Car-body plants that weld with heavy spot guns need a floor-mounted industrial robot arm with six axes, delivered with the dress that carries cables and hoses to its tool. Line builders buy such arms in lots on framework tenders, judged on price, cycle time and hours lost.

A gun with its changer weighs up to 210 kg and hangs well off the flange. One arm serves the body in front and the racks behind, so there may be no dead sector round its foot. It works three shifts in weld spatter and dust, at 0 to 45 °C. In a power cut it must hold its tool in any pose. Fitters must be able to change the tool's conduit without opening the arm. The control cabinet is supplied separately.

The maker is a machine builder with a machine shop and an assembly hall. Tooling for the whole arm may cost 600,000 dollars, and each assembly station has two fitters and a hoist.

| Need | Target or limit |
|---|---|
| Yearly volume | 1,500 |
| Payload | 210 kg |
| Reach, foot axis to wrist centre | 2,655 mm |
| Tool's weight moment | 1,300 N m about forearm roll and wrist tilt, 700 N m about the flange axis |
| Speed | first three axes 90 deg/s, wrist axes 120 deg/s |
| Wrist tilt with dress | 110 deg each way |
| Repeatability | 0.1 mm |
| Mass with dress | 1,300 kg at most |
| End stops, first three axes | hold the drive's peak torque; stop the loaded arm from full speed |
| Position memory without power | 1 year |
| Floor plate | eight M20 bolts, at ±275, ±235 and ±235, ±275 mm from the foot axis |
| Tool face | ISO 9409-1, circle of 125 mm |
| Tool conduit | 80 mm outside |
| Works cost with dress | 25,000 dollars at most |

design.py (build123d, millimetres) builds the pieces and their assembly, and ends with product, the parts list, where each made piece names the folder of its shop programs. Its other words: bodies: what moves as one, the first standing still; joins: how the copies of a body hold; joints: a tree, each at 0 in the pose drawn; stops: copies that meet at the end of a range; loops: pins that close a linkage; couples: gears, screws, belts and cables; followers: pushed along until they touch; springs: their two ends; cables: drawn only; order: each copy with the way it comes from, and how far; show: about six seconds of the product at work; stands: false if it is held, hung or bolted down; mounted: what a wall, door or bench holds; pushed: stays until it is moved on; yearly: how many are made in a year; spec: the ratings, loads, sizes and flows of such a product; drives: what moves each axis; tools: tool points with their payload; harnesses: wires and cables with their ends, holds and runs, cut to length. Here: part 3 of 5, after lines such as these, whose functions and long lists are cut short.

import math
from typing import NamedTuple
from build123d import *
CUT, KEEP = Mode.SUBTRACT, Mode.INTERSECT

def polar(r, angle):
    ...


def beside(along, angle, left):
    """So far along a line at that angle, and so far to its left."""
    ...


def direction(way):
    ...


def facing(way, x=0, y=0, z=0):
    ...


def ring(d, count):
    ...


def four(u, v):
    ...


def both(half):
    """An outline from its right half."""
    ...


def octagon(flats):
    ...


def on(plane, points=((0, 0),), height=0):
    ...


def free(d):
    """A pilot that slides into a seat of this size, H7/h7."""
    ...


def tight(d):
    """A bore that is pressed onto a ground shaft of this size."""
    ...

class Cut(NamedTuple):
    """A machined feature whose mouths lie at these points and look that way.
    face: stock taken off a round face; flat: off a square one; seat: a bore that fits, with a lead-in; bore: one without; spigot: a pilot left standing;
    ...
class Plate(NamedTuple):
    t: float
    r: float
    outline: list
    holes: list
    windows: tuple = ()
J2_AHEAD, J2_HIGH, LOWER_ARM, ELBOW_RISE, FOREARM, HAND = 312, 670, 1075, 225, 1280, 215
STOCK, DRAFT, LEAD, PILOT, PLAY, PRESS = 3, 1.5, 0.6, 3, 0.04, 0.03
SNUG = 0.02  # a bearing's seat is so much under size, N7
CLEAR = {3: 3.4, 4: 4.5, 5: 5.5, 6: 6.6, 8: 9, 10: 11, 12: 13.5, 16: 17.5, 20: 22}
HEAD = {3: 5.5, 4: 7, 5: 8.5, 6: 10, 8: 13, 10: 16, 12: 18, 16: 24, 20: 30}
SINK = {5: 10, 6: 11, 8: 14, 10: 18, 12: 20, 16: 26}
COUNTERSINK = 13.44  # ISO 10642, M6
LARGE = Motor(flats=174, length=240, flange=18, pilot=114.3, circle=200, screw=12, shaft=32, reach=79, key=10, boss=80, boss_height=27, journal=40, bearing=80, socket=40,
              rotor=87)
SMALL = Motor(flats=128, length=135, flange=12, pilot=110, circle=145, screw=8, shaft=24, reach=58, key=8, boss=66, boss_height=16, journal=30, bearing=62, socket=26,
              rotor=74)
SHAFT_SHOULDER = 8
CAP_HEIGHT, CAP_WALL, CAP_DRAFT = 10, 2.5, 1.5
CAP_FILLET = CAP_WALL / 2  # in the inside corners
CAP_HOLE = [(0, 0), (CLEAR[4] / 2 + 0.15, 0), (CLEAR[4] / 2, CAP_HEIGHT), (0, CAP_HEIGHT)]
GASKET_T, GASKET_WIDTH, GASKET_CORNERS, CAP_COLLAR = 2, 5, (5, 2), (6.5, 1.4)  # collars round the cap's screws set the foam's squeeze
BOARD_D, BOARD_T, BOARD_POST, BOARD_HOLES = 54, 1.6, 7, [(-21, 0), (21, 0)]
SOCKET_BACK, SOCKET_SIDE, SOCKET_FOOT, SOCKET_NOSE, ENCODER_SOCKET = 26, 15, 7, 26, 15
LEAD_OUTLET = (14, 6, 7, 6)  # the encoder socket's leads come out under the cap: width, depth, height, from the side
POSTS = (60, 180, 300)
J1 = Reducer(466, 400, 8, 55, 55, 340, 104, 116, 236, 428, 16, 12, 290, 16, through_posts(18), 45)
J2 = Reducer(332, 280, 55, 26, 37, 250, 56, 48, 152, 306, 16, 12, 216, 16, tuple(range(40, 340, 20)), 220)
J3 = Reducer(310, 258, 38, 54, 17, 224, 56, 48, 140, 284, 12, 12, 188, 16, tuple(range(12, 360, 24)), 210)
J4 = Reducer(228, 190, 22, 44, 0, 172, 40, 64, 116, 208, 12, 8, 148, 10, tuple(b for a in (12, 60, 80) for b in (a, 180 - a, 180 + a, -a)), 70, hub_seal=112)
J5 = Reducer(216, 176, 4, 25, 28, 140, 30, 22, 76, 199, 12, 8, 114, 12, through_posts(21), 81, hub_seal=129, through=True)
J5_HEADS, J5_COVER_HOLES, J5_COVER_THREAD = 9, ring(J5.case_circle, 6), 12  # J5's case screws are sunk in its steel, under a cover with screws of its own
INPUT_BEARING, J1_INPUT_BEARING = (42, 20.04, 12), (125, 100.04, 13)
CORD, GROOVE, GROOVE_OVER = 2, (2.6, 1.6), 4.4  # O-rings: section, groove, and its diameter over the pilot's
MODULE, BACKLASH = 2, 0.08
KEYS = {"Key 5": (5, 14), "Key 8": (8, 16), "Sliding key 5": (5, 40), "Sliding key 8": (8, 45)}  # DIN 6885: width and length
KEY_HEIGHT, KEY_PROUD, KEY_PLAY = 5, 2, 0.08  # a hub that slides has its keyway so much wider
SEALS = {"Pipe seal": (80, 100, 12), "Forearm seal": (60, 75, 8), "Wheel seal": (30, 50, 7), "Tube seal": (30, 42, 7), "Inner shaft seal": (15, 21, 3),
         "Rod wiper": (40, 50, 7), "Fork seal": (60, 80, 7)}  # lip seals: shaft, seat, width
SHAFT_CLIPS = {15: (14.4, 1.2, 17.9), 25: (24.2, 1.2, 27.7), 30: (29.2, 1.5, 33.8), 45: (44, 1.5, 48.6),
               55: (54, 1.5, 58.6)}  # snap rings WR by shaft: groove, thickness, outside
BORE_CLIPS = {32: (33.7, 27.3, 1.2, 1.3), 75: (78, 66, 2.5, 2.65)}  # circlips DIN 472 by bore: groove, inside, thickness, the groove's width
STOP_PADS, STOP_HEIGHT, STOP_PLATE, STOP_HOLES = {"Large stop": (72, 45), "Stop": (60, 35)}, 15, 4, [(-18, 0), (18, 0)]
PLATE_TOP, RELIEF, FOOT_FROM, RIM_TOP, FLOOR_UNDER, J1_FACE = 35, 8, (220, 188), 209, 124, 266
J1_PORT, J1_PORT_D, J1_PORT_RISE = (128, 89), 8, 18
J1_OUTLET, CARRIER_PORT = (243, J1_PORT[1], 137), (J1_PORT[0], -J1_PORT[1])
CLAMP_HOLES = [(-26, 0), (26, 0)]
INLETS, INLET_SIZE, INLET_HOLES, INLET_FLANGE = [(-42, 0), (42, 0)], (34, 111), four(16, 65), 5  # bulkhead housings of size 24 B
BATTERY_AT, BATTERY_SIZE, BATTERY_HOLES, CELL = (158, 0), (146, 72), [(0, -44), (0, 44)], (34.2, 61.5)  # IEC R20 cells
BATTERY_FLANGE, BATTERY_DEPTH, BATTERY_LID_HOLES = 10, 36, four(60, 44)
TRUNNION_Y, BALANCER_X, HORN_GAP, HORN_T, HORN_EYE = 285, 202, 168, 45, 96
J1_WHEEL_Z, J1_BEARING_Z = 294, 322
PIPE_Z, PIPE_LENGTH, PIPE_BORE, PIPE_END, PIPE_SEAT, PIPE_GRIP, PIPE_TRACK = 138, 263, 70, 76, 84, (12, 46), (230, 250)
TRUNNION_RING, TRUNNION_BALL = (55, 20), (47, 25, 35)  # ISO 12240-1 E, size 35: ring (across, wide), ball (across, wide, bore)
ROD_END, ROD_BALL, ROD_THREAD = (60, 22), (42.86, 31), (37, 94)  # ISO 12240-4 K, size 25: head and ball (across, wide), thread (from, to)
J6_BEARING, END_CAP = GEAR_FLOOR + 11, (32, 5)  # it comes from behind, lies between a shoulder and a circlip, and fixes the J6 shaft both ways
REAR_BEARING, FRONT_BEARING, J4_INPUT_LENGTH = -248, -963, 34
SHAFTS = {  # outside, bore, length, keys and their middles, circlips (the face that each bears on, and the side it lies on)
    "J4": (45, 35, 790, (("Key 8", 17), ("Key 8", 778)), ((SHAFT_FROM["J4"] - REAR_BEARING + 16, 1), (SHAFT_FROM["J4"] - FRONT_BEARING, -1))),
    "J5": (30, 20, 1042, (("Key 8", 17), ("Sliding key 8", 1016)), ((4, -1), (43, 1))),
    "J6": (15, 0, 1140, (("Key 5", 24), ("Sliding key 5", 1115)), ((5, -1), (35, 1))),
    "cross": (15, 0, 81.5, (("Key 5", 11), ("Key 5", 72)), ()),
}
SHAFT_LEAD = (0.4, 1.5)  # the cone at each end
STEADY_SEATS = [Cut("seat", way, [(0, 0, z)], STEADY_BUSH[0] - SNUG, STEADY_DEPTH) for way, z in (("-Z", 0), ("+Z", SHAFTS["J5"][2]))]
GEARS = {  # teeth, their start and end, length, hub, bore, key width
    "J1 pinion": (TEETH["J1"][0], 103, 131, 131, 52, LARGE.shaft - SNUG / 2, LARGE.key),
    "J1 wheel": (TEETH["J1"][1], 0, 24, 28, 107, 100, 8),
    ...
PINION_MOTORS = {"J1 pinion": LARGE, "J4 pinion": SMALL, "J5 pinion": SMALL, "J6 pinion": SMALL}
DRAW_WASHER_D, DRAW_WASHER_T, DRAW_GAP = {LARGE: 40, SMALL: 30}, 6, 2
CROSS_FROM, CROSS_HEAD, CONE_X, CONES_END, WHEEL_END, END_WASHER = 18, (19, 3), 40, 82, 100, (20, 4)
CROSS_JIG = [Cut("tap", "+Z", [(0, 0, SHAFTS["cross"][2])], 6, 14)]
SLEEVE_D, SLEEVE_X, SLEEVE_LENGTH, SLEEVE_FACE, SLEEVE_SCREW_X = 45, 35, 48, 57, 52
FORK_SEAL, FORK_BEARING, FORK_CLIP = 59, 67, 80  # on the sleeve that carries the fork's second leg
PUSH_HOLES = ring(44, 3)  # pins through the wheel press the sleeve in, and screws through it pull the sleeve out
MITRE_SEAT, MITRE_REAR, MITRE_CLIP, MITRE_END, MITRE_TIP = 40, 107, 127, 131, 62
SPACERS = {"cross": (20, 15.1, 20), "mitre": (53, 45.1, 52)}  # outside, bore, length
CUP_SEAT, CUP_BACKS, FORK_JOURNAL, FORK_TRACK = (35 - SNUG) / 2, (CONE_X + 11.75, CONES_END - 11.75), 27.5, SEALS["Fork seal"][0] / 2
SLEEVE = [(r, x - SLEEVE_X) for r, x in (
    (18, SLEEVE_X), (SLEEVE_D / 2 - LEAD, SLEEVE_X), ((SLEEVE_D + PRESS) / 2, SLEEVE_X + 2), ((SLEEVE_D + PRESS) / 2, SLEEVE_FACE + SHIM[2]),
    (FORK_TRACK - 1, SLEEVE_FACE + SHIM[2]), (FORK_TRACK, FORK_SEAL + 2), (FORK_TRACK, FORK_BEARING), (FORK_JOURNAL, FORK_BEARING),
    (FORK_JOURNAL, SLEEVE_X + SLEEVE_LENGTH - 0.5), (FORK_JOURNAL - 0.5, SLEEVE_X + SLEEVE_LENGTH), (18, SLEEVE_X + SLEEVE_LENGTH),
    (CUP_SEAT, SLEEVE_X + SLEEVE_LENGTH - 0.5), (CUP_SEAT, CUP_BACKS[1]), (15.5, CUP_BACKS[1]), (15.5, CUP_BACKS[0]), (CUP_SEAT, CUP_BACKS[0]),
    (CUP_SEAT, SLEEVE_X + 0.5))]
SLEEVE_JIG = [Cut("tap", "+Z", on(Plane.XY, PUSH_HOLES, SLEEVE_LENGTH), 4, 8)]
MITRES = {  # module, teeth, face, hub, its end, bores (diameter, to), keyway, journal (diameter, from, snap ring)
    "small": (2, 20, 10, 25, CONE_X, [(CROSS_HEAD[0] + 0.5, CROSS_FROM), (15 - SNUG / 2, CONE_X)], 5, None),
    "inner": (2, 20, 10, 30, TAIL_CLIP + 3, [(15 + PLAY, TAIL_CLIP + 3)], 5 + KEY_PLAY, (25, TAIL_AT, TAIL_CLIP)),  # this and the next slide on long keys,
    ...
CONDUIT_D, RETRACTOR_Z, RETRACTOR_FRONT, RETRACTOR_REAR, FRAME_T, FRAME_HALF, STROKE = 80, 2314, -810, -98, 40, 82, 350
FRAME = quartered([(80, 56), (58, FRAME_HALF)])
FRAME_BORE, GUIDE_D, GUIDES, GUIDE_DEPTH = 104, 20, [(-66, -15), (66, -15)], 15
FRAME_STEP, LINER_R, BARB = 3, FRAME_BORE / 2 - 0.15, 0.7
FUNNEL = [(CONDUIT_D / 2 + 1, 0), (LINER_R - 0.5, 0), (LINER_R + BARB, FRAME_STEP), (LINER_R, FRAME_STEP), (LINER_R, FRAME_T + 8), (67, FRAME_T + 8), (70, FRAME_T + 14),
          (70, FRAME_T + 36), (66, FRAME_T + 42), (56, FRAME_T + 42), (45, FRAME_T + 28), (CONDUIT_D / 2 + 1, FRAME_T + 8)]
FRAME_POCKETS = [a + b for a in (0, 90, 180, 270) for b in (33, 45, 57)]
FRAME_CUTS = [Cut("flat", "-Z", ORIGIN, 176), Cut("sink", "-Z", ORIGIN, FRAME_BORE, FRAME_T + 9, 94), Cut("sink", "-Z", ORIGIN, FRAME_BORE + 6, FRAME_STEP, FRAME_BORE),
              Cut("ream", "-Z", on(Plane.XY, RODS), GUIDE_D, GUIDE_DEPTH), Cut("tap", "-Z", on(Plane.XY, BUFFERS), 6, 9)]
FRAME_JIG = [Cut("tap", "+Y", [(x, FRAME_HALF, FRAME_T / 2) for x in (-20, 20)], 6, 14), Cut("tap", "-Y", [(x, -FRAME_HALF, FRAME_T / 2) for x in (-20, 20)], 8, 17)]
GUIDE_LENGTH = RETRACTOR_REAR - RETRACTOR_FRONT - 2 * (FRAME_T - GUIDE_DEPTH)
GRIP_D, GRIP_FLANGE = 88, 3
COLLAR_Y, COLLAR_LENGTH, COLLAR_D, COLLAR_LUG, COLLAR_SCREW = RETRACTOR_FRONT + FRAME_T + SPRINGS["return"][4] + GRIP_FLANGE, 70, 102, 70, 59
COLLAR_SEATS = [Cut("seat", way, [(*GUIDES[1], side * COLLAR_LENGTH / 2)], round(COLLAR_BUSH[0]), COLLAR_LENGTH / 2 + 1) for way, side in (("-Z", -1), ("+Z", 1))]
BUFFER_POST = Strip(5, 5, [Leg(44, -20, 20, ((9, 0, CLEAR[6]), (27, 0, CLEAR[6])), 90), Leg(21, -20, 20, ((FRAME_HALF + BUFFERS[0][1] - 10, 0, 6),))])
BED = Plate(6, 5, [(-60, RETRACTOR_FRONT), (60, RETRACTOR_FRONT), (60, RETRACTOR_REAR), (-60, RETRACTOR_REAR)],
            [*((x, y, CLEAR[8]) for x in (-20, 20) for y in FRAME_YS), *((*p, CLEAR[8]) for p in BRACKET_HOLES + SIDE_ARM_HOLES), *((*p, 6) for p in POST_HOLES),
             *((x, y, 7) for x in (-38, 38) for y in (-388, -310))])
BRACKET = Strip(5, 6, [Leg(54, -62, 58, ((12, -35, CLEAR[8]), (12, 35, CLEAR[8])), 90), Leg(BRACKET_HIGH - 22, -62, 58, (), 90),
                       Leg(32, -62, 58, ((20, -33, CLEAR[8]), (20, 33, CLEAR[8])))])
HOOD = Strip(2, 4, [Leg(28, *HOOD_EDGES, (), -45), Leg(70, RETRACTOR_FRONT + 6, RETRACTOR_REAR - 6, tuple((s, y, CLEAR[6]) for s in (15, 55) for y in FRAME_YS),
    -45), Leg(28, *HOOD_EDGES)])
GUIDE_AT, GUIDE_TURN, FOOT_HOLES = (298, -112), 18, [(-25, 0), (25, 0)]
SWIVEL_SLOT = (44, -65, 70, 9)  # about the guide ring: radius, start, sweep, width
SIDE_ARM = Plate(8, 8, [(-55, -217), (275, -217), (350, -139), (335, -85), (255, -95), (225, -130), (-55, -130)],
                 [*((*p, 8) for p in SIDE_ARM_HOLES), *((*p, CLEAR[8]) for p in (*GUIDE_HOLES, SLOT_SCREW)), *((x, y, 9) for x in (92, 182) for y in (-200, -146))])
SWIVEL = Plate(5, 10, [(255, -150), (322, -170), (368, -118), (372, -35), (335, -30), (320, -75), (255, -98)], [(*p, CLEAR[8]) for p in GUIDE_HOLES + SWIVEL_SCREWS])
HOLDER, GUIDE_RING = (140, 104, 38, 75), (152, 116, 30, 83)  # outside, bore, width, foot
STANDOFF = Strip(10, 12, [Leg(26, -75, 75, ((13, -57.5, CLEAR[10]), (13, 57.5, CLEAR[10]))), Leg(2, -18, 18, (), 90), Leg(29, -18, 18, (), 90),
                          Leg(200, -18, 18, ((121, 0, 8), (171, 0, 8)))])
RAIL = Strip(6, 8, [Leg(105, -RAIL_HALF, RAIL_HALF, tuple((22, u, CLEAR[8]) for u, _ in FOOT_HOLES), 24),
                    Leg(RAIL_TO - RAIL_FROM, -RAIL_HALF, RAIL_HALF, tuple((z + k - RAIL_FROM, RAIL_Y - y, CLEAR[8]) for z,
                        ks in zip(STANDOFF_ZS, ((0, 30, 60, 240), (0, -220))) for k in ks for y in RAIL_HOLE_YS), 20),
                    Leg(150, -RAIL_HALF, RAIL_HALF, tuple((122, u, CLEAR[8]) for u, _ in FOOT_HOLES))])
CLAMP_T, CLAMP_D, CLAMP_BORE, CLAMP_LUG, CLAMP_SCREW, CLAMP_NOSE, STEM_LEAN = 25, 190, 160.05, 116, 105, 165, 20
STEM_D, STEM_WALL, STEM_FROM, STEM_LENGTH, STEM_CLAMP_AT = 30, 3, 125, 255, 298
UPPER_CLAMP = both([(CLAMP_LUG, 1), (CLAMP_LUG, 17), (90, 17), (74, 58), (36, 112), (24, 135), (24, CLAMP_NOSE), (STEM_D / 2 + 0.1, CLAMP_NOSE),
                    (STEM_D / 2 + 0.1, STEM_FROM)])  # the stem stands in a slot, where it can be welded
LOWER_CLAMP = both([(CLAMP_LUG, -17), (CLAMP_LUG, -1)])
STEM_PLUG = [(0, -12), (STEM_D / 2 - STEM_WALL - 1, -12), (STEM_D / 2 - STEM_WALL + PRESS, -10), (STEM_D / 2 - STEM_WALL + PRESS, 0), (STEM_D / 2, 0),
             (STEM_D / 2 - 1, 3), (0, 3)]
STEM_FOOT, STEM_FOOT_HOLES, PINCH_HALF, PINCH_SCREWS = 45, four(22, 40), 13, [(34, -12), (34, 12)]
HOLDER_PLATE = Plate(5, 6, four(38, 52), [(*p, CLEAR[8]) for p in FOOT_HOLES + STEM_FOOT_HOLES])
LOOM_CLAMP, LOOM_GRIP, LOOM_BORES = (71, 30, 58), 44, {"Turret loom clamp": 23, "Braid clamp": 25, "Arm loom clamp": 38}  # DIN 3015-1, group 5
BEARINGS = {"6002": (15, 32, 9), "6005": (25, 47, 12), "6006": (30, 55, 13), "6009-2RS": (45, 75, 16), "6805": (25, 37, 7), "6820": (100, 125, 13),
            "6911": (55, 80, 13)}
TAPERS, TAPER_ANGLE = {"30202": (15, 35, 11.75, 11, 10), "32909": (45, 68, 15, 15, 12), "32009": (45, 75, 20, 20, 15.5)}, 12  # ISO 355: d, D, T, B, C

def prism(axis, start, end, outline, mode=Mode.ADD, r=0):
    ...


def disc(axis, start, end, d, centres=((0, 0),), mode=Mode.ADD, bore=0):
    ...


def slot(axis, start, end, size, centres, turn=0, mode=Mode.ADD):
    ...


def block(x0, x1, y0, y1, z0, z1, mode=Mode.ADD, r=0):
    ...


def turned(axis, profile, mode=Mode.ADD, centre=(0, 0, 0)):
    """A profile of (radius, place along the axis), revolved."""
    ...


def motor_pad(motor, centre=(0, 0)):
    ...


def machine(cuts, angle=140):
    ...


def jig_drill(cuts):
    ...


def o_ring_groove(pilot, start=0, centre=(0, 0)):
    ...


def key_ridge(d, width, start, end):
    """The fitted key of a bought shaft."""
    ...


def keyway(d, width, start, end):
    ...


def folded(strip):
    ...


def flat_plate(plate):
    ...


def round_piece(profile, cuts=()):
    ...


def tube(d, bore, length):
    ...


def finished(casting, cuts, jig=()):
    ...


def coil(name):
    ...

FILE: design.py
def make_rod_end():
    with BuildPart() as part:
        disc("X", -ROD_END[1] / 2, ROD_END[1] / 2, ROD_END[0])
        disc("Y", 26, ROD_THREAD[1], 24)
        Sphere((ROD_BALL[0] + PLAY) / 2, rotation=(0, 90, 0), mode=CUT)
    return part.part


def make_trunnion_bearing():
    with BuildPart() as part:
        disc("Z", -TRUNNION_RING[1] / 2, TRUNNION_RING[1] / 2, TRUNNION_RING[0])
        Sphere((TRUNNION_BALL[0] + PLAY) / 2, mode=CUT)
    return part.part


def make_ball(d, width, bore):
    with BuildPart() as part:
        Sphere(d / 2)
        disc("Z", -width / 2, width / 2, 2 * d, mode=KEEP, bore=bore)
    return part.part


# ---------------------------------------------------------------- gears and shafts

def half_tooth(module, teeth, r):
    """Half the angle of a 20 degree involute tooth at radius r."""
    pitch, pressure = module * teeth / 2, math.radians(20)
    angle = math.acos(min(pitch * math.cos(pressure) / r, 1))
    return math.degrees((math.pi * module / 2 - BACKLASH) / (2 * pitch) + math.tan(pressure) - pressure - math.tan(angle) + angle)


def draw_seat(motor):
    """How far along a pinion its draw washer lies."""
    return motor.reach - SHAFT_SHOULDER + DRAW_GAP


def gear_blank(name):
    teeth, start, end, length, hub, bore, _ = GEARS[name]
    tip, r, motor = MODULE * (teeth + 2) / 2, bore / 2, PINION_MOTORS.get(name)
    outside = [*([(hub / 2, 0), (hub / 2, start)] if start else []), (tip, start), (tip, end), *([(hub / 2, end), (hub / 2, length)] if end < length else [])]
    if name == "J4 wheel":  # it carries the bearing and seal of the middle shaft; its hub runs in a seal, and bears on the inner ring of its own bearing
        seat, wide, seal = (BEARINGS["6006"][1] - SNUG) / 2, BEARINGS["6006"][2], SEALS["Wheel seal"][1] / 2
        return [*outside[:-1], (hub / 2, length - 5), (hub / 2 - 3, length), (r + LEAD, length), (r, length - LEAD), (r, wide + 10), (seal, wide + 10), (seal, wide + LEAD),
                (seal + LEAD, wide), (seat, wide), (seat, LEAD), (seat + LEAD, 0)]
    if motor and length > draw_seat(motor):
        sink = (DRAW_WASHER_D[motor] + 1) / 2
        return [*outside, (sink, length), (sink, draw_seat(motor)), (r, draw_seat(motor)), (r, LEAD), (r + LEAD, 0)]
    return [*outside, (r + LEAD, length), (r, length - LEAD), (r, LEAD), (r + LEAD, 0)]


def gear_holes(name):
    end = GEARS[name][2]
    return [Cut("hole", "+Z", on(Plane.XY, PUSH_HOLES, end), 7, end + 1)] if name == "Wrist wheel" else []


def spur_gear(name):
    teeth, start, end, length, _, bore, key = GEARS[name]
    pitch = MODULE * teeth / 2
    root, flank = pitch - 1.25 * MODULE, max(pitch * math.cos(math.radians(20)), pitch - MODULE)
    side = [polar(r, half_tooth(MODULE, teeth, r)) for r in (root, flank, pitch, pitch + MODULE + 0.2)]
    other = [polar(r, 360 / teeth - half_tooth(MODULE, teeth, r)) for r in (root, flank, pitch, pitch + MODULE + 0.2)]
    with BuildSketch() as gap:
        with BuildLine():
            Polyline(side[1], side[0], other[0], other[1])
            ThreePointArc(*side[1:])
            ThreePointArc(*other[1:])
            Line(side[3], other[3])
        make_face()
    with BuildPart() as part:
        turned("Z", gear_blank(name))
        keyway(bore, key, 0, length)
        jig_drill(gear_holes(name))
        extrude([gap.face().moved(Pos(0, 0, start) * Rot(0, 0, k * 360 / teeth)) for k in range(teeth)], end - start, dir=(0, 0, 1), mode=CUT)
    return part.part


def make_j1_pinion():
    return spur_gear("J1 pinion")


def make_j1_wheel():
    return spur_gear("J1 wheel")


def make_j4_pinion():
    return spur_gear("J4 pinion")


def make_j4_wheel():
    return spur_gear("J4 wheel")


def make_j5_pinion():
    return spur_gear("J5 pinion")


def make_j5_wheel():
    return spur_gear("J5 wheel")


def make_j6_pinion():
    return spur_gear("J6 pinion")


def make_j6_wheel():
    return spur_gear("J6 wheel")


def make_wrist_wheel():
    return spur_gear("Wrist wheel")


def draw_washer(motor):
    return tube(DRAW_WASHER_D[motor], CLEAR[8], DRAW_WASHER_T)


def make_large_draw_washer():
    return draw_washer(LARGE)


def make_small_draw_washer():
    return draw_washer(SMALL)


def clip_span(d, face, side=1):
    """Where the groove of a snap ring starts and ends."""
    return sorted((face, face + side * (SHAFT_CLIPS[d][1] + 0.1)))


def clip_groove(d, face, side=1):
    disc("Z", *clip_span(d, face, side), d + 1, mode=CUT, bore=SHAFT_CLIPS[d][0])


def shaft_profile(name):
    d, bore, length = SHAFTS[name][:3]
    r, (drop, lead), (head, high) = d / 2, SHAFT_LEAD, CROSS_HEAD
    start = [(0, -high), (head / 2, -high), (head / 2, 0), (r, 0)] if name == "cross" else [(bore / 2, 0), (r - drop, 0), (r, lead)]
    return [*start, (r, length - lead), (r - drop, length), (bore / 2, length)]


def keyed_shaft(name):
    d, _, _, keys, clips = SHAFTS[name]
    with BuildPart() as part:
        turned("Z", shaft_profile(name))
        for face, side in clips:
            clip_groove(d, face, side)
        for size, middle in keys:
            slot("X", d / 2 + KEY_PROUD - KEY_HEIGHT, d, KEYS[size][::-1], [(0, middle)], 90, CUT)
        if name == "J5":
            machine(STEADY_SEATS)
        if name == "cross":
            jig_drill(CROSS_JIG)
    return part.part


def make_j4_shaft():
    return keyed_shaft("J4")


def make_j5_shaft():
    return keyed_shaft("J5")


def make_j6_shaft():
    return keyed_shaft("J6")


def make_cross_shaft():
    return keyed_shaft("cross")


def make_bearing_sleeve():
    with BuildPart() as part:
        turned("Z", SLEEVE)
        clip_groove(2 * FORK_JOURNAL, FORK_CLIP - SLEEVE_X)
        jig_drill(SLEEVE_JIG)
    return part.part


def spacer_profile(size):
    d, bore, length = SPACERS[size]
    return [(bore / 2, 0), (d / 2, 0), (d / 2, length), (bore / 2, length)]


def make_cross_spacer():
    return round_piece(spacer_profile("cross"))


def make_mitre_spacer():
    return round_piece(spacer_profile("mitre"))


def make_key(size):
    width, long = KEYS[size]
    with BuildPart() as part:
        slot("X", KEY_PROUD - KEY_HEIGHT, KEY_PROUD, (long + PRESS, width + PRESS), [(0, 0)], 90)
    return part.part


def make_mitre(name):
    """Its cone's apex is the origin."""
    module, teeth, face, hub, end, bores, key, journal = MITRES[name]
    cone, virtual = module * teeth / math.sqrt(2), teeth * math.sqrt(2)
    toe = 1 - face / cone

    def heel(rise, scale=1):
        return (cone + rise) / math.sqrt(2) * scale, (cone - rise) / math.sqrt(2) * scale

    flank = [polar(cone + rise * module, 180 / virtual - half_tooth(module, virtual, cone + rise * module)) for rise in (-1.25, -0.5, 0.2, 1.2)]
    with BuildPart() as gap:
        for scale in (toe - 0.1, 1.1):
            with BuildSketch(Plane((heel(0, scale)[0], 0, heel(0, scale)[1]), x_dir=(1, 0, -1), z_dir=(1, 0, 1))):
                Polygon(*(((u - cone) * scale, side * v * scale) for side in (-1, 1) for u, v in flank[::-side]), align=None)
        loft(ruled=True)
    back, front = heel(-1.6 * module), heel(-1.6 * module, toe)
    with BuildPart() as part:
        turned("Z", [(0, front[1]), front, heel(module, toe), heel(module), back, (hub / 2, back[1] + 1), (hub / 2, end), (0, end)])
        disc("Z", 0, end, MITRE_TIP, mode=KEEP)  # its tips pass the front bearing's shoulder
        add([gap.solid().moved(Rot(0, 0, (k + 0.5) * 360 / teeth)) for k in range(teeth)], mode=CUT)
        if journal:  # k6
            disc("Z", journal[1], end, hub + 1, mode=CUT, bore=journal[0] + 0.01)
            clip_groove(*journal[::2])
        start = 0
        for d, to in bores[:-1]:
            disc("Z", start, to, d, mode=CUT)
            start = to
        machine([Cut("seat", "+Z", [(0, 0, end)], bores[-1][0], end - start)])
        keyway(bores[-1][0], key, start, end)
    return part.part


# ---------------------------------------------------------------- reducers (bought)

def reducer_stack(r):
    """Where the rear bearing ends, the front bearing starts and the output flange starts; the journal and the case's bore."""
    flange = r.top - (12 if r.through else 2.2 * r.hub_screw)
    width = round((flange + r.spigot) * 0.24)
    return -r.spigot + width, flange - width, flange, round(r.body * 0.82), round(r.body * 0.94)


def case_grip(r):
    return r.flange if r.through else r.flange - r.case_screw - 1


def post_outline(r, post, room=0):
    inner, outer, half = r.hub_circle / 2 - r.hub_screw - room, r.body * 0.4 + room, (33 if r.through else 21) + room
    return [*(polar(outer, post + a * half) for a in (-1, -0.5, 0, 0.5, 1)), polar(inner, post + half), polar(inner, post - half)]


def crank_centres(r):
    return [polar(r.cranks / 2, a) for a in (0, 120, 240)]


def input_bearings(r):
    """Where the input gear's bearings start in the carrier."""
    return [r.top - INPUT_BEARING[2] - 2] * r.through + [-r.spigot] * (r in (J1, J5))


def make_reducer_case(r):
    rear, front, flange, _, bore = reducer_stack(r)
    body, end = free(r.body) / 2, r.flange + r.nose
    nose = [(body, r.flange), (body, end - LEAD), (body - LEAD, end)] if r.nose else []
    lip = max(bore / 2, r.hub / 2 + 6)
    with BuildPart() as part:
        turned("Z", [(bore / 2, -r.spigot), (body - LEAD, -r.spigot), (body, LEAD - r.spigot), (body, 0), (r.d / 2, 0), (r.d / 2, r.flange - 1), (r.d / 2 - 1, r.flange),
                     *nose, (bore / 2, end)])
        disc("Z", end - 6, end, 2 * lip, mode=CUT)
        disc("Z", rear, front, r.body / 40, ring(bore, 30))
        o_ring_groove(r.body)
        if r is J5:
            o_ring_groove(r.body, r.flange - GROOVE[1])
            disc("Z", 0, J5_HEADS, SINK[r.case_screw], r.case_holes, CUT)
            disc("Z", 0, J5_COVER_THREAD, 5, J5_COVER_HOLES, CUT)
        disc("Z", 0, *((20, r.case_screw) if r.tapped_at else (r.flange, CLEAR[r.case_screw])), r.case_holes, CUT)
        if r is J4:  # the pad of its zero mark, and a pin hole
            block(r.d / 2 - 3, r.d / 2 + 2, -13, 13, 22, 32)
            with Locations(Plane((*polar(r.d / 2, 30), 26), z_dir=(*polar(1, 30), 0))):
                Hole(6, 8)
        if case_grip(r) < r.flange:
            disc("Z", case_grip(r), r.flange, SINK[r.case_screw], r.case_holes, CUT)
    return part.part


def make_reducer_carrier(r):
    rear, front, flange, journal, _ = reducer_stack(r)
    hub = free(r.hub) / 2
    with BuildPart() as part:
        turned("Z", [(0, front), (journal / 2, front), (journal / 2, flange), (hub, flange), (hub, r.top - LEAD), (hub - LEAD, r.top), (0, r.top)])
        for post in POSTS:
            prism("Z", rear, front, post_outline(r, post))
        disc("Z", -r.spigot, rear, journal)
        disc("Z", -r.spigot, flange, round(r.body / 12), crank_centres(r), CUT)
        disc("Z", -r.spigot, flange if r in (J1, J2, J3) else r.top, r.bore, mode=CUT)
        if r is J1:
            disc("Z", flange, r.top, PIPE_SEAT, mode=CUT)
            disc("X", CARRIER_PORT[0] - 6, hub, J1_PORT_D + 1, [(CARRIER_PORT[1], r.top - J1_PORT_RISE)], CUT)
            disc("Z", r.top - J1_PORT_RISE, r.top, J1_PORT_D, [CARRIER_PORT], CUT)
            o_ring_groove(J1_PORT_D, r.top - GROOVE[1], CARRIER_PORT)
        if r is J4:
            disc("Z", r.top - SEALS["Tube seal"][2], r.top, SEALS["Tube seal"][1], mode=CUT)
        for z in input_bearings(r):
            d, _, width = J1_INPUT_BEARING if r is J1 else INPUT_BEARING
            disc("Z", z, z + width, d, mode=CUT)
        if r.hub_seal:
            o_ring_groove(r.hub_seal, r.top - GROOVE[1])
        if r.through:
            disc("Z", r.top - 2, r.top, INPUT_BEARING[0] - 5, mode=CUT)  # inside the bearing's retaining ring
            disc("Z", -r.spigot, r.top, CLEAR[r.hub_screw], r.hub_holes, CUT)
            disc("Z", -r.spigot, r.hub_screw - r.spigot, HEAD[r.hub_screw] + 0.6, r.hub_holes, CUT)
        else:
            disc("Z", r.top - 2 * r.hub_screw, r.top, r.hub_screw, r.hub_holes, CUT)
    return part.part


def make_reducer_disc(r):
    rear, front, _, _, bore = reducer_stack(r)
    thick, rim = (front - rear) / 2 - 0.5, bore - r.body / 40 - 0.6
    with BuildPart() as part:
        disc("Z", 0, thick, rim, bore=r.bore + 2)
        disc("Z", 0, thick, r.body / 16, ring(rim + r.body / 28, 29), CUT)
        disc("Z", 0, thick, round(r.body / 12), crank_centres(r), CUT)
        for post in POSTS:
            prism("Z", 0, thick, post_outline(r, post, 2), CUT)
    return part.part


def wheel_width(r):
    return min(round(r.body / 18), 14)


def make_reducer_crank(r):
    with BuildPart() as part:
        disc("Z", -r.spigot - 2, reducer_stack(r)[2], round(r.body / 12))
        disc("Z", -r.spigot - 2 - wheel_width(r), -r.spigot - 2, r.cranks - r.sun - 1)
    return part.part


def make_main_bearing(r):
    rear, _, _, journal, bore = reducer_stack(r)
    return tube(bore, journal + 0.1, rear + r.spigot)


def make_reducer_seal(r):
    return make_lip_seal(r.hub, max(reducer_stack(r)[4], r.hub + 12), 6)


def make_lip_seal(bore, d, width):
    return round_piece([(d / 2, 0), (d / 2, width), (bore / 2, width), (bore / 2 - 0.3, 1), (bore / 2 + 1.5, 1), (bore / 2 + 2, width - 2),
                        (d / 2 - 2, width - 2), (d / 2 - 2, 0)])


def make_j1_input():
    """A sleeve round the cable pipe, which takes the centre wheel."""
    wheel = J1_FACE - J1_WHEEL_Z
    with BuildPart() as part:
        disc("Z", wheel - 41, 6, 100)
        disc("Z", wheel - 27, wheel, 100 + 3 * PRESS)
        disc("Z", wheel, -J1.spigot - 0.2, J1.sun)
        key_ridge(100, 8, wheel - 24, wheel - 2)
        disc("Z", wheel - 41, 6, PIPE_SEAT + 1, mode=CUT)
    return part.part


def make_motor_input(r):
    """It slips over the motor's keyed shaft, and is drawn on by a centre screw."""
    with BuildPart() as part:
        disc("Z", 10, LARGE.reach + 6, r.sun)
        disc("Z", 10, LARGE.reach, LARGE.shaft, mode=CUT)
        keyway(LARGE.shaft, LARGE.key, 10, LARGE.reach)
        disc("Z", 10, LARGE.reach + 6, CLEAR[8], mode=CUT)
    return part.part


def make_j4_input():
    """Its hub runs in the forearm's seal, and its front carries the seal of the middle shaft."""
    hub, (_, seal, width) = SEALS["Forearm seal"][0] / 2, SEALS["Tube seal"]
    with BuildPart() as part:
        turned("Z", [(18, 0), (hub - 3, 0), (hub, 5), (hub, 22), (J4.sun / 2, 22), (J4.sun / 2, J4_INPUT_LENGTH), (18, J4_INPUT_LENGTH)])
        disc("Z", 0, J4_INPUT_LENGTH - width - 1, tight(SHAFTS["J4"][0]), mode=CUT)
        disc("Z", J4_INPUT_LENGTH - width, J4_INPUT_LENGTH, seal, mode=CUT)
        keyway(SHAFTS["J4"][0], 8, 0, 23)
    return part.part


def make_wrist_input(r, start, end, d, key):
    """A sun wheel on a shaft whose front bearing takes the thrust, between a shoulder and a retaining ring; from start to end it takes a mitre gear."""
    wheel, front = -r.spigot - 2 - wheel_width(r), input_bearings(r)[0]
    with BuildPart() as part:
        disc("Z", min(end, wheel), r.top - 1, 20)
        disc("Z", wheel, -r.spigot - 0.2, r.sun)
        disc("Z", INPUT_BEARING[2] - r.spigot + PLAY, front - PLAY, 25)
        disc("Z", front + INPUT_BEARING[2] + PLAY, max(start, r.top - 0.8), 25)
        disc("Z", start, end, d)
        key_ridge(d, key, start + 3, end - 3)
    return part.part


# ---------------------------------------------------------------- motors (bought), encoder caps and boards

def cap_holes(motor):
    return ring(motor.flats - 22, 4)


def motor_stack(motor):
    """Where the stator starts and ends, where the brake ends, and the frame's bore."""
    return motor.flange + 6, round(motor.length * 0.64), motor.length - 20, motor.flats - 16


def make_motor_frame(motor):
    front, _, rear, bore = motor_stack(motor)
    width, depth, height, inset = LEAD_OUTLET
    with BuildPart() as part:
        prism("Z", 0, motor.flange, motor_pad(motor))
        prism("Z", 0, motor.length, octagon(motor.flats))
        turned("Z", [(0, -5), (motor.pilot / 2 - LEAD, -5), (free(motor.pilot) / 2, LEAD - 5), (free(motor.pilot) / 2, 0), (0, 0)])
        disc("Z", motor.length, motor.length + BOARD_POST, 6, BOARD_HOLES, bore=3)
        block(-width / 2, width / 2, motor.flats / 2 - inset - depth, motor.flats / 2 - inset, motor.length, motor.length + height)
        disc("Z", motor.length, motor.length + CAP_COLLAR[1], CAP_COLLAR[0], cap_holes(motor))
        o_ring_groove(motor.pilot)
        disc("Z", front, rear, bore, mode=CUT)
        disc("Z", front - 14, rear + 14, motor.bearing, mode=CUT)
        disc("Z", -5, motor.length, motor.journal + 1, mode=CUT)
        disc("Z", 0, motor.flange, CLEAR[motor.screw], ring(motor.circle, 4), CUT)
        disc("Z", motor.length - 10, motor.length + CAP_COLLAR[1], 4, cap_holes(motor), CUT)
    return part.part


def make_stator(motor):
    front, end, _, bore = motor_stack(motor)
    r, inner = bore / 2, motor.rotor / 2 + 1
    return round_piece([(inner + 4, front + 2), (r - 6, front + 2), (r - 6, front + 12), (r, front + 12), (r, end - 10), (r - 6, end - 10), (r - 6, end),
                        (inner + 4, end), (inner + 4, end - 10), (inner, end - 10), (inner, front + 12), (inner + 4, front + 12)])


def make_brake(motor):
    """Spring-applied: coil housing, armature and back plate round the rotor's friction disc."""
    _, end, rear, bore = motor_stack(motor)
    r, inner = bore / 2 - 6, motor.journal / 2 + 5
    return round_piece([(inner, end + 3), (r, end + 3), (r, rear), (inner, rear), (inner, end + 10.2), (r - 7, end + 10.2), (r - 7, end + 6.8), (inner, end + 6.8)])


def make_rotor(motor):
    """Shaft and key toward +z, magnets, the brake's disc and the encoder's magnet."""
    front, end, rear, bore = motor_stack(motor)
    with BuildPart() as part:
        disc("Z", 0, motor.reach, motor.shaft)
        key_ridge(motor.shaft, motor.key, SHAFT_SHOULDER + 6, motor.reach - 3)
        disc("Z", -rear - 14, SHAFT_SHOULDER, motor.journal)
        disc("Z", -rear + 0.1, -front - 0.1, motor.journal + 6)
        disc("Z", 10 - end, -front - 12, motor.rotor)
        disc("Z", -end - 10, -end - 7, bore - 30)
        disc("Z", -motor.length - 4, -rear, 8)
        disc("Z", motor.reach - 20, motor.reach, 8, mode=CUT)
    return part.part


def socket_height(motor):
    return SOCKET_FOOT + motor.socket / 2


def make_socket(motor, d):
    """An angled socket that swivels on the motor's side; its mouth looks to +x."""
    with BuildPart() as part:
        disc("Z", 0, socket_height(motor) + d / 2, d + 1)
        disc("X", 0, SOCKET_NOSE, d - 1, [(0, socket_height(motor))])
    return part.part


def cap_body(motor, wall=0):
    with BuildPart() as part:
        for flats, height in ((motor.flats, CAP_HEIGHT), (motor.boss, CAP_HEIGHT + motor.boss_height)):
            with BuildSketch() as outline:
                Polygon(*octagon(flats - 2 * wall), align=None)
                fillet(outline.vertices(), 5 - wall)
            extrude(amount=height - wall, taper=CAP_DRAFT)
        brim = part.faces().filter_by(Plane.XY).sort_by(Axis.Z)[1]
        fillet(brim.inner_wires()[0].edges(), CAP_FILLET + wall)
        if wall:
            for u, v in cap_holes(motor):
                turned("Z", [(0, 0), (4.1, 0), (4.3, CAP_HEIGHT), (0, CAP_HEIGHT)], CUT, (u, v, 0))
        _, brim, top = part.faces().filter_by(Plane.XY).sort_by(Axis.Z)
        screw_bosses = brim.inner_wires().sort_by(SortBy.LENGTH)[:-1]
        fillet([edge for wire in (brim.outer_wire(), top.outer_wire(), *screw_bosses) for edge in wire.edges()], CAP_FILLET if wall else CAP_WALL)
    return part.part


def encoder_cap(motor):
    with BuildPart() as part:
        add(cap_body(motor))
        add(cap_body(motor, CAP_WALL), mode=CUT)
        for u, v in cap_holes(motor):
            turned("Z", CAP_HOLE, CUT, (u, v, 0))
    return part.part


def make_large_cap():
    return encoder_cap(LARGE)


def make_small_cap():
    return encoder_cap(SMALL)


def gasket_outlines(motor):
    """Its rim, and its window, which leaves a tongue round each screw."""
    inner = motor.flats / 2 - GASKET_WIDTH
    side = [(inner, -inner * math.tan(math.pi / 8)), (inner, -8), (inner - 13, -6), (inner - 13, 6), (inner, 8), (inner, inner * math.tan(math.pi / 8))]
    return octagon(motor.flats), [beside(along, angle, left) for angle in (45, 135, 225, 315) for along, left in side]


def cap_gasket(motor):
    rim, window = gasket_outlines(motor)
    with BuildPart() as part:
        prism("Z", 0, GASKET_T, rim, r=GASKET_CORNERS[0])
        prism("Z", 0, GASKET_T, window, CUT, r=GASKET_CORNERS[1])
        disc("Z", 0, GASKET_T, CAP_COLLAR[0], cap_holes(motor), CUT)
    return part.part


def make_large_gasket():
    return cap_gasket(LARGE)


def make_small_gasket():
    return cap_gasket(SMALL)


def make_encoder_board():
    with BuildPart() as part:
        disc("Z", 0, BOARD_T, BOARD_D)
        disc("Z", 0, BOARD_T, 3.2, BOARD_HOLES, CUT)
    return part.part


# ---------------------------------------------------------------- sockets, battery box and clamps (bought)

def make_inlet():
    width, height = INLET_SIZE
    with BuildPart() as part:
        prism("Z", 0, INLET_FLANGE, four(21.5, 70), r=4)
        prism("Z", -16, 28, four(width / 2, height / 2), r=3)
        prism("Z", 10, 28, four(width / 2 - 3, height / 2 - 3), CUT)
        disc("Z", 10, 22, 2.5, [(u, v) for u in (-9, -3, 3, 9) for v in range(-44, 45, 8)])
        disc("Z", 0, INLET_FLANGE, CLEAR[4], INLET_HOLES, CUT)
    return part.part


def make_battery_box():
    width, height = BATTERY_SIZE
    with BuildPart() as part:
        prism("Z", 0, BATTERY_FLANGE, four(width / 2 + 5, height / 2 + 16), r=5)
        prism("Z", -BATTERY_DEPTH, 0, four(width / 2, height / 2), r=3)
        prism("Z", BATTERY_FLANGE - 0.4 - CELL[0], BATTERY_FLANGE, four(2 * CELL[0] + 0.6, CELL[1] / 2), CUT)
        disc("Z", 0, 3, CLEAR[5], BATTERY_HOLES, CUT)
        disc("Z", 3, BATTERY_FLANGE, SINK[5], BATTERY_HOLES, CUT)
        disc("Z", 1, BATTERY_FLANGE, 4, BATTERY_LID_HOLES, CUT)
    return part.part


def make_battery_lid():
    return flat_plate(Plate(3, 5, four(BATTERY_SIZE[0] / 2 + 5, BATTERY_SIZE[1] / 2 + 16), [(*p, CLEAR[4]) for p in BATTERY_LID_HOLES]))


def make_cell():
    return round_piece([(0, 0), (CELL[0] / 2, 0), (CELL[0] / 2, CELL[1] - 1.5), (4.5, CELL[1] - 1.5), (4.5, CELL[1]), (0, CELL[1])])


def make_loom_clamp(name):
    long, wide, high = LOOM_CLAMP
    with BuildPart() as part:
        prism("Z", 0, high, four(long / 2, wide / 2), r=3)
        disc("Y", -wide, wide, LOOM_BORES[name], [(0, high / 2)], CUT)
        disc("Z", 0, high, CLEAR[6], CLAMP_HOLES, CUT)
        disc("Z", LOOM_GRIP, high, SINK[6], CLAMP_HOLES, CUT)
    return part.part


# ---------------------------------------------------------------- dress pack

def end_frame_casting():
    with BuildPart() as part:
        prism("Z", -STOCK, FRAME_T, FRAME, r=10)
        turned("X", [(0, -86), (8, -86), (10, -78), (10, 78), (8, 86), (0, 86)], centre=(0, 0, FRAME_T / 2))
        turned("Z", [(0, 0), (62, 0), (62, FRAME_T), (59, FRAME_T + 8), (0, FRAME_T + 8)])
        disc("Z", -STOCK, FRAME_T + 8, FRAME_BORE - 6, mode=CUT)
        for a in FRAME_POCKETS:
            prism("Z", 24, FRAME_T, [polar(66, a - 3.5), polar(86, a - 4), polar(86, a + 4), polar(66, a + 3.5)], CUT, r=2)
    return part.part


def make_end_frame():
    return finished(end_frame_casting(), FRAME_CUTS, FRAME_JIG)


def make_guide_rod():
    return tube(GUIDE_D, 0, GUIDE_LENGTH)


def collar_section():
    with BuildSketch() as section:
        Circle(COLLAR_D / 2)
        Rectangle(20, 2 * COLLAR_LUG)
        with Locations(GUIDES[1]):
            Circle(GUIDE_D / 2 + 4)
        with Locations((GUIDES[1][0] - 14, GUIDES[1][1])):
            Rectangle(20, 16)
        with Locations(GUIDES[1]):
            Circle(GUIDE_D / 2 + 0.35, mode=CUT)
        Circle(GRIP_D / 2, mode=CUT)
        Rectangle(200, 200, align=(Align.MAX, Align.CENTER), mode=CUT)
    return section.sketch


def make_collar_half():
    with BuildPart() as part:
        extrude(collar_section(), COLLAR_LENGTH / 2, both=True)
        disc("X", 0, 10, CLEAR[5], [(-COLLAR_SCREW, 0), (COLLAR_SCREW, 0)], CUT)
        jig_drill(COLLAR_SEATS)
    return part.part


def conduit_ribs():
    """They lie in the conduit's corrugation."""
    for side in (-1, 1):
        disc("Z", side * 7, side * 10, CONDUIT_D + 2, bore=CONDUIT_D - 8)


def ribbed_sleeve(profile):
    with BuildPart() as part:
        turned("Z", [*profile, *((r, -z) for r, z in reversed(profile))])
        conduit_ribs()
    return part.part


def make_conduit_grip():
    r, half = GRIP_D / 2 - 0.15, COLLAR_LENGTH / 2
    return ribbed_sleeve([(r, half + 0.3), (r + 5, half + 0.3), (r + 5, half + GRIP_FLANGE), (CONDUIT_D / 2, half + GRIP_FLANGE)])


def make_return_spring():
    return coil("return")


def make_retractor_bed():
    return flat_plate(BED)


def make_buffer_post():
    return folded(BUFFER_POST)


def make_retractor_hood():
    return folded(HOOD)


def make_retractor_bracket():
    return folded(BRACKET)


def make_side_arm():
    return flat_plate(SIDE_ARM)


def make_swivel_plate():
    with BuildPart() as part:
        add(flat_plate(SWIVEL))
        with BuildSketch():
            with BuildLine(mode=Mode.PRIVATE) as middle:
                CenterArc(GUIDE_AT, *SWIVEL_SLOT[:3])
            SlotArc(middle.edge(), SWIVEL_SLOT[3])
        extrude(amount=SWIVEL.t, both=True, mode=CUT)
    return part.part


def make_standoff():
    return folded(STANDOFF)


def make_rail():
    return folded(RAIL)


def make_holder_plate():
    return flat_plate(HOLDER_PLATE)


def clamp_section(outline, side):
    with BuildSketch() as section:
        Circle(CLAMP_D / 2)
        with Locations((0, side * -99)):
            Rectangle(300, 200, mode=CUT)
        Polygon(*outline, align=None)
        Circle(CLAMP_BORE / 2, mode=CUT)
    return section.sketch

def make_upper_clamp():
    with BuildPart() as part:
        extrude(clamp_section(UPPER_CLAMP, 1), CLAMP_T)
        disc("Y", 0, 18, CLEAR[8], [(x, CLAMP_T / 2) for x in (-CLAMP_SCREW, CLAMP_SCREW)], CUT)
    return part.part


def make_lower_clamp():
    with BuildPart() as part:
        extrude(clamp_section(LOWER_CLAMP, -1), CLAMP_T)
        disc("Y", -18, 0, 8, [(x, CLAMP_T / 2) for x in (-CLAMP_SCREW, CLAMP_SCREW)], CUT)
    return part.part


def make_stem():
    return tube(STEM_D, STEM_D - 2 * STEM_WALL, STEM_LENGTH)


def make_stem_clamp():
    with BuildPart() as part:
        disc("Z", -24, 24, 54)
        block(-40, 0, -20, 20, -24, 24)
        prism("X", -STEM_FOOT, 11 - STEM_FOOT, four(52, 36), r=6)
        block(0, 44, -PINCH_HALF, PINCH_HALF, -24, 24, r=4)
        disc("Z", -24, 24, STEM_D - PRESS, mode=CUT)
        block(0, 44, -1, 1, -24, 24, CUT)
        disc("Y", -PINCH_HALF, 0, CLEAR[8], PINCH_SCREWS, CUT)
        disc("Y", 0, PINCH_HALF, 8, PINCH_SCREWS, CUT)
        disc("X", -STEM_FOOT, 11 - STEM_FOOT, 8, [(v, u) for u, v in STEM_FOOT_HOLES], CUT)
        disc("X", -STEM_FOOT, 9 - STEM_FOOT, 15, [(v, u) for u, v in FOOT_HOLES], CUT)
    return part.part


def make_ring_holder(size):
    """A hinged ring, closed by a latch or by a screw, on a foot with two M8 inserts; the conduit runs along y."""
    d, bore, width, foot = size
    with BuildPart() as part:
        turned("Y", [(bore / 2, -width / 2), (d / 2 - 6, -width / 2), (d / 2, 6 - width / 2), (d / 2, -3), (d / 2 - 3, -3), (d / 2 - 3, 3), (d / 2, 3),
                     (d / 2, width / 2 - 6), (d / 2 - 6, width / 2), (bore / 2, width / 2)], centre=(0, 0, foot))
        prism("Y", 1 - width / 2, width / 2 - 1, both([(38, 0), (40, 10), (56, foot - 30)]))
        if size is HOLDER:
            disc("Y", 2 - width / 2, width / 2 - 2, 24, [(d / 2 - 6, foot)])
            prism("Y", 6 - width / 2, width / 2 - 6, [(-d / 2 - 9, foot - 22), (-d / 2 + 8, foot - 22), (-d / 2 + 14, foot + 34), (-d / 2 - 4, foot + 30)], r=3)
        else:
            x, z = polar(d / 2 - 4, 32)
            disc("Y", -1 - width / 2, width / 2 + 1, 24, [(x, foot + z)])
            disc("Y", -4 - width / 2, 0, HEAD[8], [(x, foot + z)])
            prism("Y", -4 - width / 2, -width / 2, [(x + u, foot + z + v) for u, v in ring(6, 6)], CUT)
        disc("Y", -width, width, bore, [(0, foot)], CUT)
        disc("Z", 0, 18, 8, FOOT_HOLES, CUT)
    return part.part


def make_conduit_sleeve():
    r, half = HOLDER[1] / 2, HOLDER[2] / 2
    return ribbed_sleeve([(r, half), (r + BARB, half), (r - 3, half + 6), (CONDUIT_D / 2, half + 6)])


def make_outlet_sleeve():
    """The return spring presses its flange onto the step in the frame."""
    r, top = LINER_R, FRAME_T + 8
    with BuildPart() as part:
        turned("Z", [(CONDUIT_D / 2 + 1, 0), (r + 2.8, 0), (r + 2.8, FRAME_STEP), (r, FRAME_STEP), (r, top), (r + BARB, top), (r - 0.5, top + 14), (r - 5, top + 28),
                     (CONDUIT_D / 2 + 3, top + 28), (CONDUIT_D / 2 + 1, top)])
        for a in range(0, 360, 30):  # pockets between its ribs
            prism("Z", top + 5, top + 20, [beside(along, a, left) for along, left in ((r - 6, -7), (r + 2, -8), (r + 2, 8), (r - 6, 7))], CUT)
    return part.part


def make_inlet_funnel():
    return round_piece(FUNNEL)


def make_wear_ring():
    with BuildPart() as part:
        with BuildSketch(Plane.XZ):
            with BuildLine():
                Polyline((49, -19), (CONDUIT_D / 2, -19), (CONDUIT_D / 2, 19), (49, 19))
                ThreePointArc((49, 19), (54, 0), (49, -19))
            make_face()
        revolve(axis=Axis.Z)
        conduit_ribs()
        for side in (-1, 1):
            disc("Y", side * 12, side * 40, 11, [(-47, 0), (47, 0)], CUT)
            block(side * 52, side * 56, -0.5, 0.5, -19, 19, CUT)
    return part.part


def make_stem_plug():
    return round_piece(STEM_PLUG)


# ---------------------------------------------------------------- standard parts

def hex_socket(flats, top, depth):
    prism("Z", top - depth, top, ring(flats / math.cos(math.pi / 6), 6), CUT)


def countersunk_holes(centres, thick):
    for u, v in centres:
        turned("Z", [(0, 0), (CLEAR[6] / 2, 0), (CLEAR[6] / 2, thick - (COUNTERSINK - CLEAR[6]) / 2), (COUNTERSINK / 2, thick), (0, thick)], CUT, (u, v, 0))


def make_screw(d, length):
    """ISO 4762."""
    r = HEAD[d] / 2
    with BuildPart() as part:
        turned("Z", [(0, -length), (d / 2 - 0.4, -length), (d / 2, 0.4 - length), (d / 2, 0), (r, 0), (r, 0.9 * d), (r - 0.1 * d, d), (0, d)])
        hex_socket({3: 2.5, 4: 3, 5: 4, 6: 5, 8: 6, 10: 8, 12: 10, 16: 14, 20: 17}[d], d, 0.55 * d)
    return part.part


def make_set_screw(d, length):
    with BuildPart() as part:
        turned("Z", [(0, -length), (d / 2 - LEAD, -length), (d / 2, LEAD - length), (d / 2, 0), (0, 0)])
        hex_socket(d / 2, 0, 0.4 * d)
    return part.part


def make_countersunk_screw(length):
    """ISO 10642, M6."""
    with BuildPart() as part:
        turned("Z", [(0, -length), (2.6, -length), (3, 0.4 - length), (3, 3 - COUNTERSINK / 2), (COUNTERSINK / 2, 0), (0, 0)])
        hex_socket(4, 0, 2.5)
    return part.part


def make_stop_plate(long, wide):
    with BuildPart() as part:
        prism("Z", 0, STOP_PLATE, four(long / 2, wide / 2), r=3)
        countersunk_holes(STOP_HOLES, STOP_PLATE)
    return part.part


def make_stop_pad(long, wide):
    with BuildPart() as part:
        prism("Z", STOP_PLATE, STOP_HEIGHT, four(long / 2, wide / 2), r=3)
        disc("Z", STOP_PLATE, STOP_HEIGHT, 14, STOP_HOLES, CUT)
    return part.part


def make_grease_nipple():
    """DIN 71412 A, M6."""
    with BuildPart() as part:
        turned("Z", [(1, -5.5), (3, -5.5), (3, 3), (2.4, 5), (2.4, 6), (3.25, 7), (3.25, 8), (2, 10), (1, 10)])
        prism("Z", 0, 3, ring(7 / math.cos(math.pi / 6), 6))
    return part.part


def make_buffer(d, height):
    return round_piece([(0, -6), (3, -6), (3, 0), (d / 2, 0), (d / 2, height), (0, height)])


def make_o_ring(bore, cord):
    with BuildPart() as part:
        Torus((bore + cord) / 2, cord / 2)
    return part.part


def make_pilot_ring(pilot):
    return make_o_ring(pilot + GROOVE_OVER - CORD, CORD)


def make_nut(d, flats, height, collar=0):
    with BuildPart() as part:
        prism("Z", 0, height, ring(flats / math.cos(math.pi / 6), 6))
        if collar:
            disc("Z", height, collar, flats - 0.2)
        disc("Z", 0, collar or height, d, mode=CUT)
    return part.part


def make_circlip(bore):
    groove, inside, thick, _ = BORE_CLIPS[bore]
    with BuildPart() as part:
        disc("Z", 0, thick, groove, bore=inside)
        block(0, groove, -bore / 7.5, bore / 7.5, 0, thick, CUT)
        disc("Z", 0, thick, thick, [polar((bore + inside) / 4, a) for a in (-22, 22)], CUT)
    return part.part


def make_end_cap():
    r, width = END_CAP[0] / 2, END_CAP[1]
    return round_piece([(r - 2, 0), (r, 0), (r, width), (0, width), (0, width - 1.5), (r - 2, width - 1.5)])


def make_end_washer():
    with BuildPart() as part:
        disc("Z", 0, END_WASHER[1], END_WASHER[0])
        countersunk_holes([(0, 0)], END_WASHER[1])
    return part.part


def make_outlet_plug():
    with BuildPart() as part:
        turned("Z", [(0, -12), (8 - LEAD, -12), (8, LEAD - 12), (8, 0), (14, 0), (14, 7), (13, 8), (0, 8)])
        hex_socket(8, 8, 7)
    return part.part


def make_shaft_clip(d):
    groove, thick, outside = SHAFT_CLIPS[d]
    with BuildPart() as part:
        disc("Z", 0, thick, outside, bore=groove)
        block(0, outside, -d / 12, d / 12, 0, thick, CUT)
    return part.part


def ball_size(name):
    return round(0.28 * (BEARINGS[name][1] - BEARINGS[name][0]), 1)


def make_bearing_ring(name, outer):
    bore, d, width = BEARINGS[name]
    pitch, ball = (d + bore) / 2, ball_size(name)
    with BuildPart() as part:
        disc("Z", 0, width, d, bore=pitch + 0.6 * ball) if outer else disc("Z", 0, width, pitch - 0.6 * ball, bore=bore)
        with Locations((0, 0, width / 2)):
            Torus(pitch / 2, ball / 2 + 0.03, mode=CUT)
    return part.part


def make_ball_cage(name):
    bore, d, width = BEARINGS[name]
    pitch, ball = (d + bore) / 2, ball_size(name)
    with BuildPart() as part:
        disc("Z", width / 2 - 0.5, width / 2 + 0.5, pitch + 0.4 * ball, bore=pitch - 0.4 * ball)
        with Locations((0, 0, width / 2)), PolarLocations(pitch / 2, min(round(1.8 * pitch / ball), 16), 10):
            Sphere(ball / 2)
    return part.part


def roller_size(name):
    bore, d, _, _, cup = TAPERS[name]
    return round(0.2 * (d - bore), 1), round(0.7 * cup, 1)


def make_taper_ring(name, outer):
    """The cone's back lies on z = 0, and the cup's at the bearing's width."""
    bore, d, width, cone, cup = TAPERS[name]
    slope, half = math.tan(math.radians(TAPER_ANGLE)), roller_size(name)[0] / 2 / math.cos(math.radians(TAPER_ANGLE)) + 0.03
    race = lambda z, side: ((d + bore) / 4 + (width / 2 - z) * slope + side * half, z)
    if outer:
        return round_piece([(d / 2, width - cup), (d / 2, width), race(width, 1), race(width - cup, 1)])
    (large, start), (small, end) = (race((width + side * roller_size(name)[1]) / 2 - half * slope + side * 0.1, -1) for side in (-1, 1))
    return round_piece([(bore / 2, 0), (large + 1, 0), (large + 1, start), (large, start), (small, end), (small + 0.6, end + 0.3), (small + 0.6, cone), (bore / 2, cone)])


def make_roller_cage(name):
    bore, d, width, _, _ = TAPERS[name]
    pitch, (roller, length) = (d + bore) / 2, roller_size(name)
    with BuildPart() as part:
        disc("Z", width / 2 - 0.5, width / 2 + 0.5, pitch + 0.4 * roller, bore=pitch - 0.4 * roller)
        with Locations((0, 0, width / 2)), PolarLocations(pitch / 2, min(round(2.2 * pitch / roller), 20)):
            Cylinder(roller / 2, length, rotation=(0, -TAPER_ANGLE, 0))
    return part.part


# ---------------------------------------------------------------- where each copy goes, and in what order

PLACES, BODIES, JOINS, JOINTS, COUPLES, SOCKETS, MOTORS, HOLDS, EARTHS = {}, {"base": []}, [], [], [], {}, {}, {}, {}
ARM_AT = Pos(0, -J2_AHEAD, J2_HIGH)
ELBOW_AT = ARM_AT * Pos(0, 0, LOWER_ARM)
FOREARM_AT = ELBOW_AT * Pos(0, 0, ELBOW_RISE)
WRIST_AT = FOREARM_AT * Pos(0, -FOREARM, 0)
CAN_AT = Pos(BALANCER_X, TRUNNION_Y, J2_HIGH)
FLIP, SUNK = Rot(180, 0, 0), GROOVE[1] / 2
# A shaft that passes through another axis turns with that axis too. This part of its turn stands as a hinge of its own, which its bearing carries
THROUGH_J4, THROUGH_J5 = {"J5": "J5 rotor with J4", "J6": "J6 rotor with J4"}, ("lay shaft with J5", "J6 input with J5")
LOOMS = ("Braid clamp", "Turret loom clamp")


def at(way, x=0, y=0, z=0):
    return facing(way, x, y, z).location


def point(place, x=0, y=0, z=0):
    return [round(v, 3) for v in (place * Pos(x, y, z)).position]


def heading(place, x=0, y=0, z=1):
    return [round(v, 5) for v in (place * Pos(x, y, z)).position - place.position]


def put(name, body, *places):
    known = PLACES.setdefault(name, [])
    names = [f"{name}-{len(known) + k + 1}" for k in range(len(places))]
    known.extend(places)
    BODIES.setdefault(body, []).extend(names)
    return names


def step(names, way=None, travel=0):
    return {"put": names, **({"from": list(direction(way)) if isinstance(way, str) else way, "travel": travel} if way else {})}


def group(name, way, travel, *steps):
    return [{"group": name, "steps": list(steps)}, step(["@" + name], way, travel)]


def joined(names, others, how="press"):
    JOINS.extend([name, other, how] for name in names for other in others)
    return names


def screws(d, length, body, place, points, height=0):  # from M6 up they go in with thread locker
    return step(put(f"Screw M{d}x{length}", body, *(place * Pos(u, v, height) for u, v in points)), heading(place), length + 2)


def singly(together, **more):
    return [{**together, "put": [name], **more} for name in together["put"]]


def plugs(body, place, holes, name="Grease plug"):
    return [step(put(name, body, place * at(way, *spot)), heading(place * at(way)), 14) for way, spot, _ in holes]


def hinge(name, on_body, moves, place, **more):
    JOINTS.append({"name": name, "type": "hinge", "on": on_body, "moves": moves, "at": point(place), "axis": heading(place), **more})


def follows(name, on_body, place, drive, pair, ratio, **more):
    hinge(name, on_body, name, place)
    COUPLES.append({"follows": name, "drive": drive, "between": pair, "ratio": ratio, **more})


def bearing(size, place, shaft_body, shaft, housing_body, housing, cage_body=None):
    return joined(put(f"Bearing {size} inner", shaft_body, place), shaft) + put(f"Bearing {size} {'rollers' if size in TAPERS else 'balls'}", cage_body or housing_body,
        place) + joined(put(f"Bearing {size} outer", housing_body, place), housing)
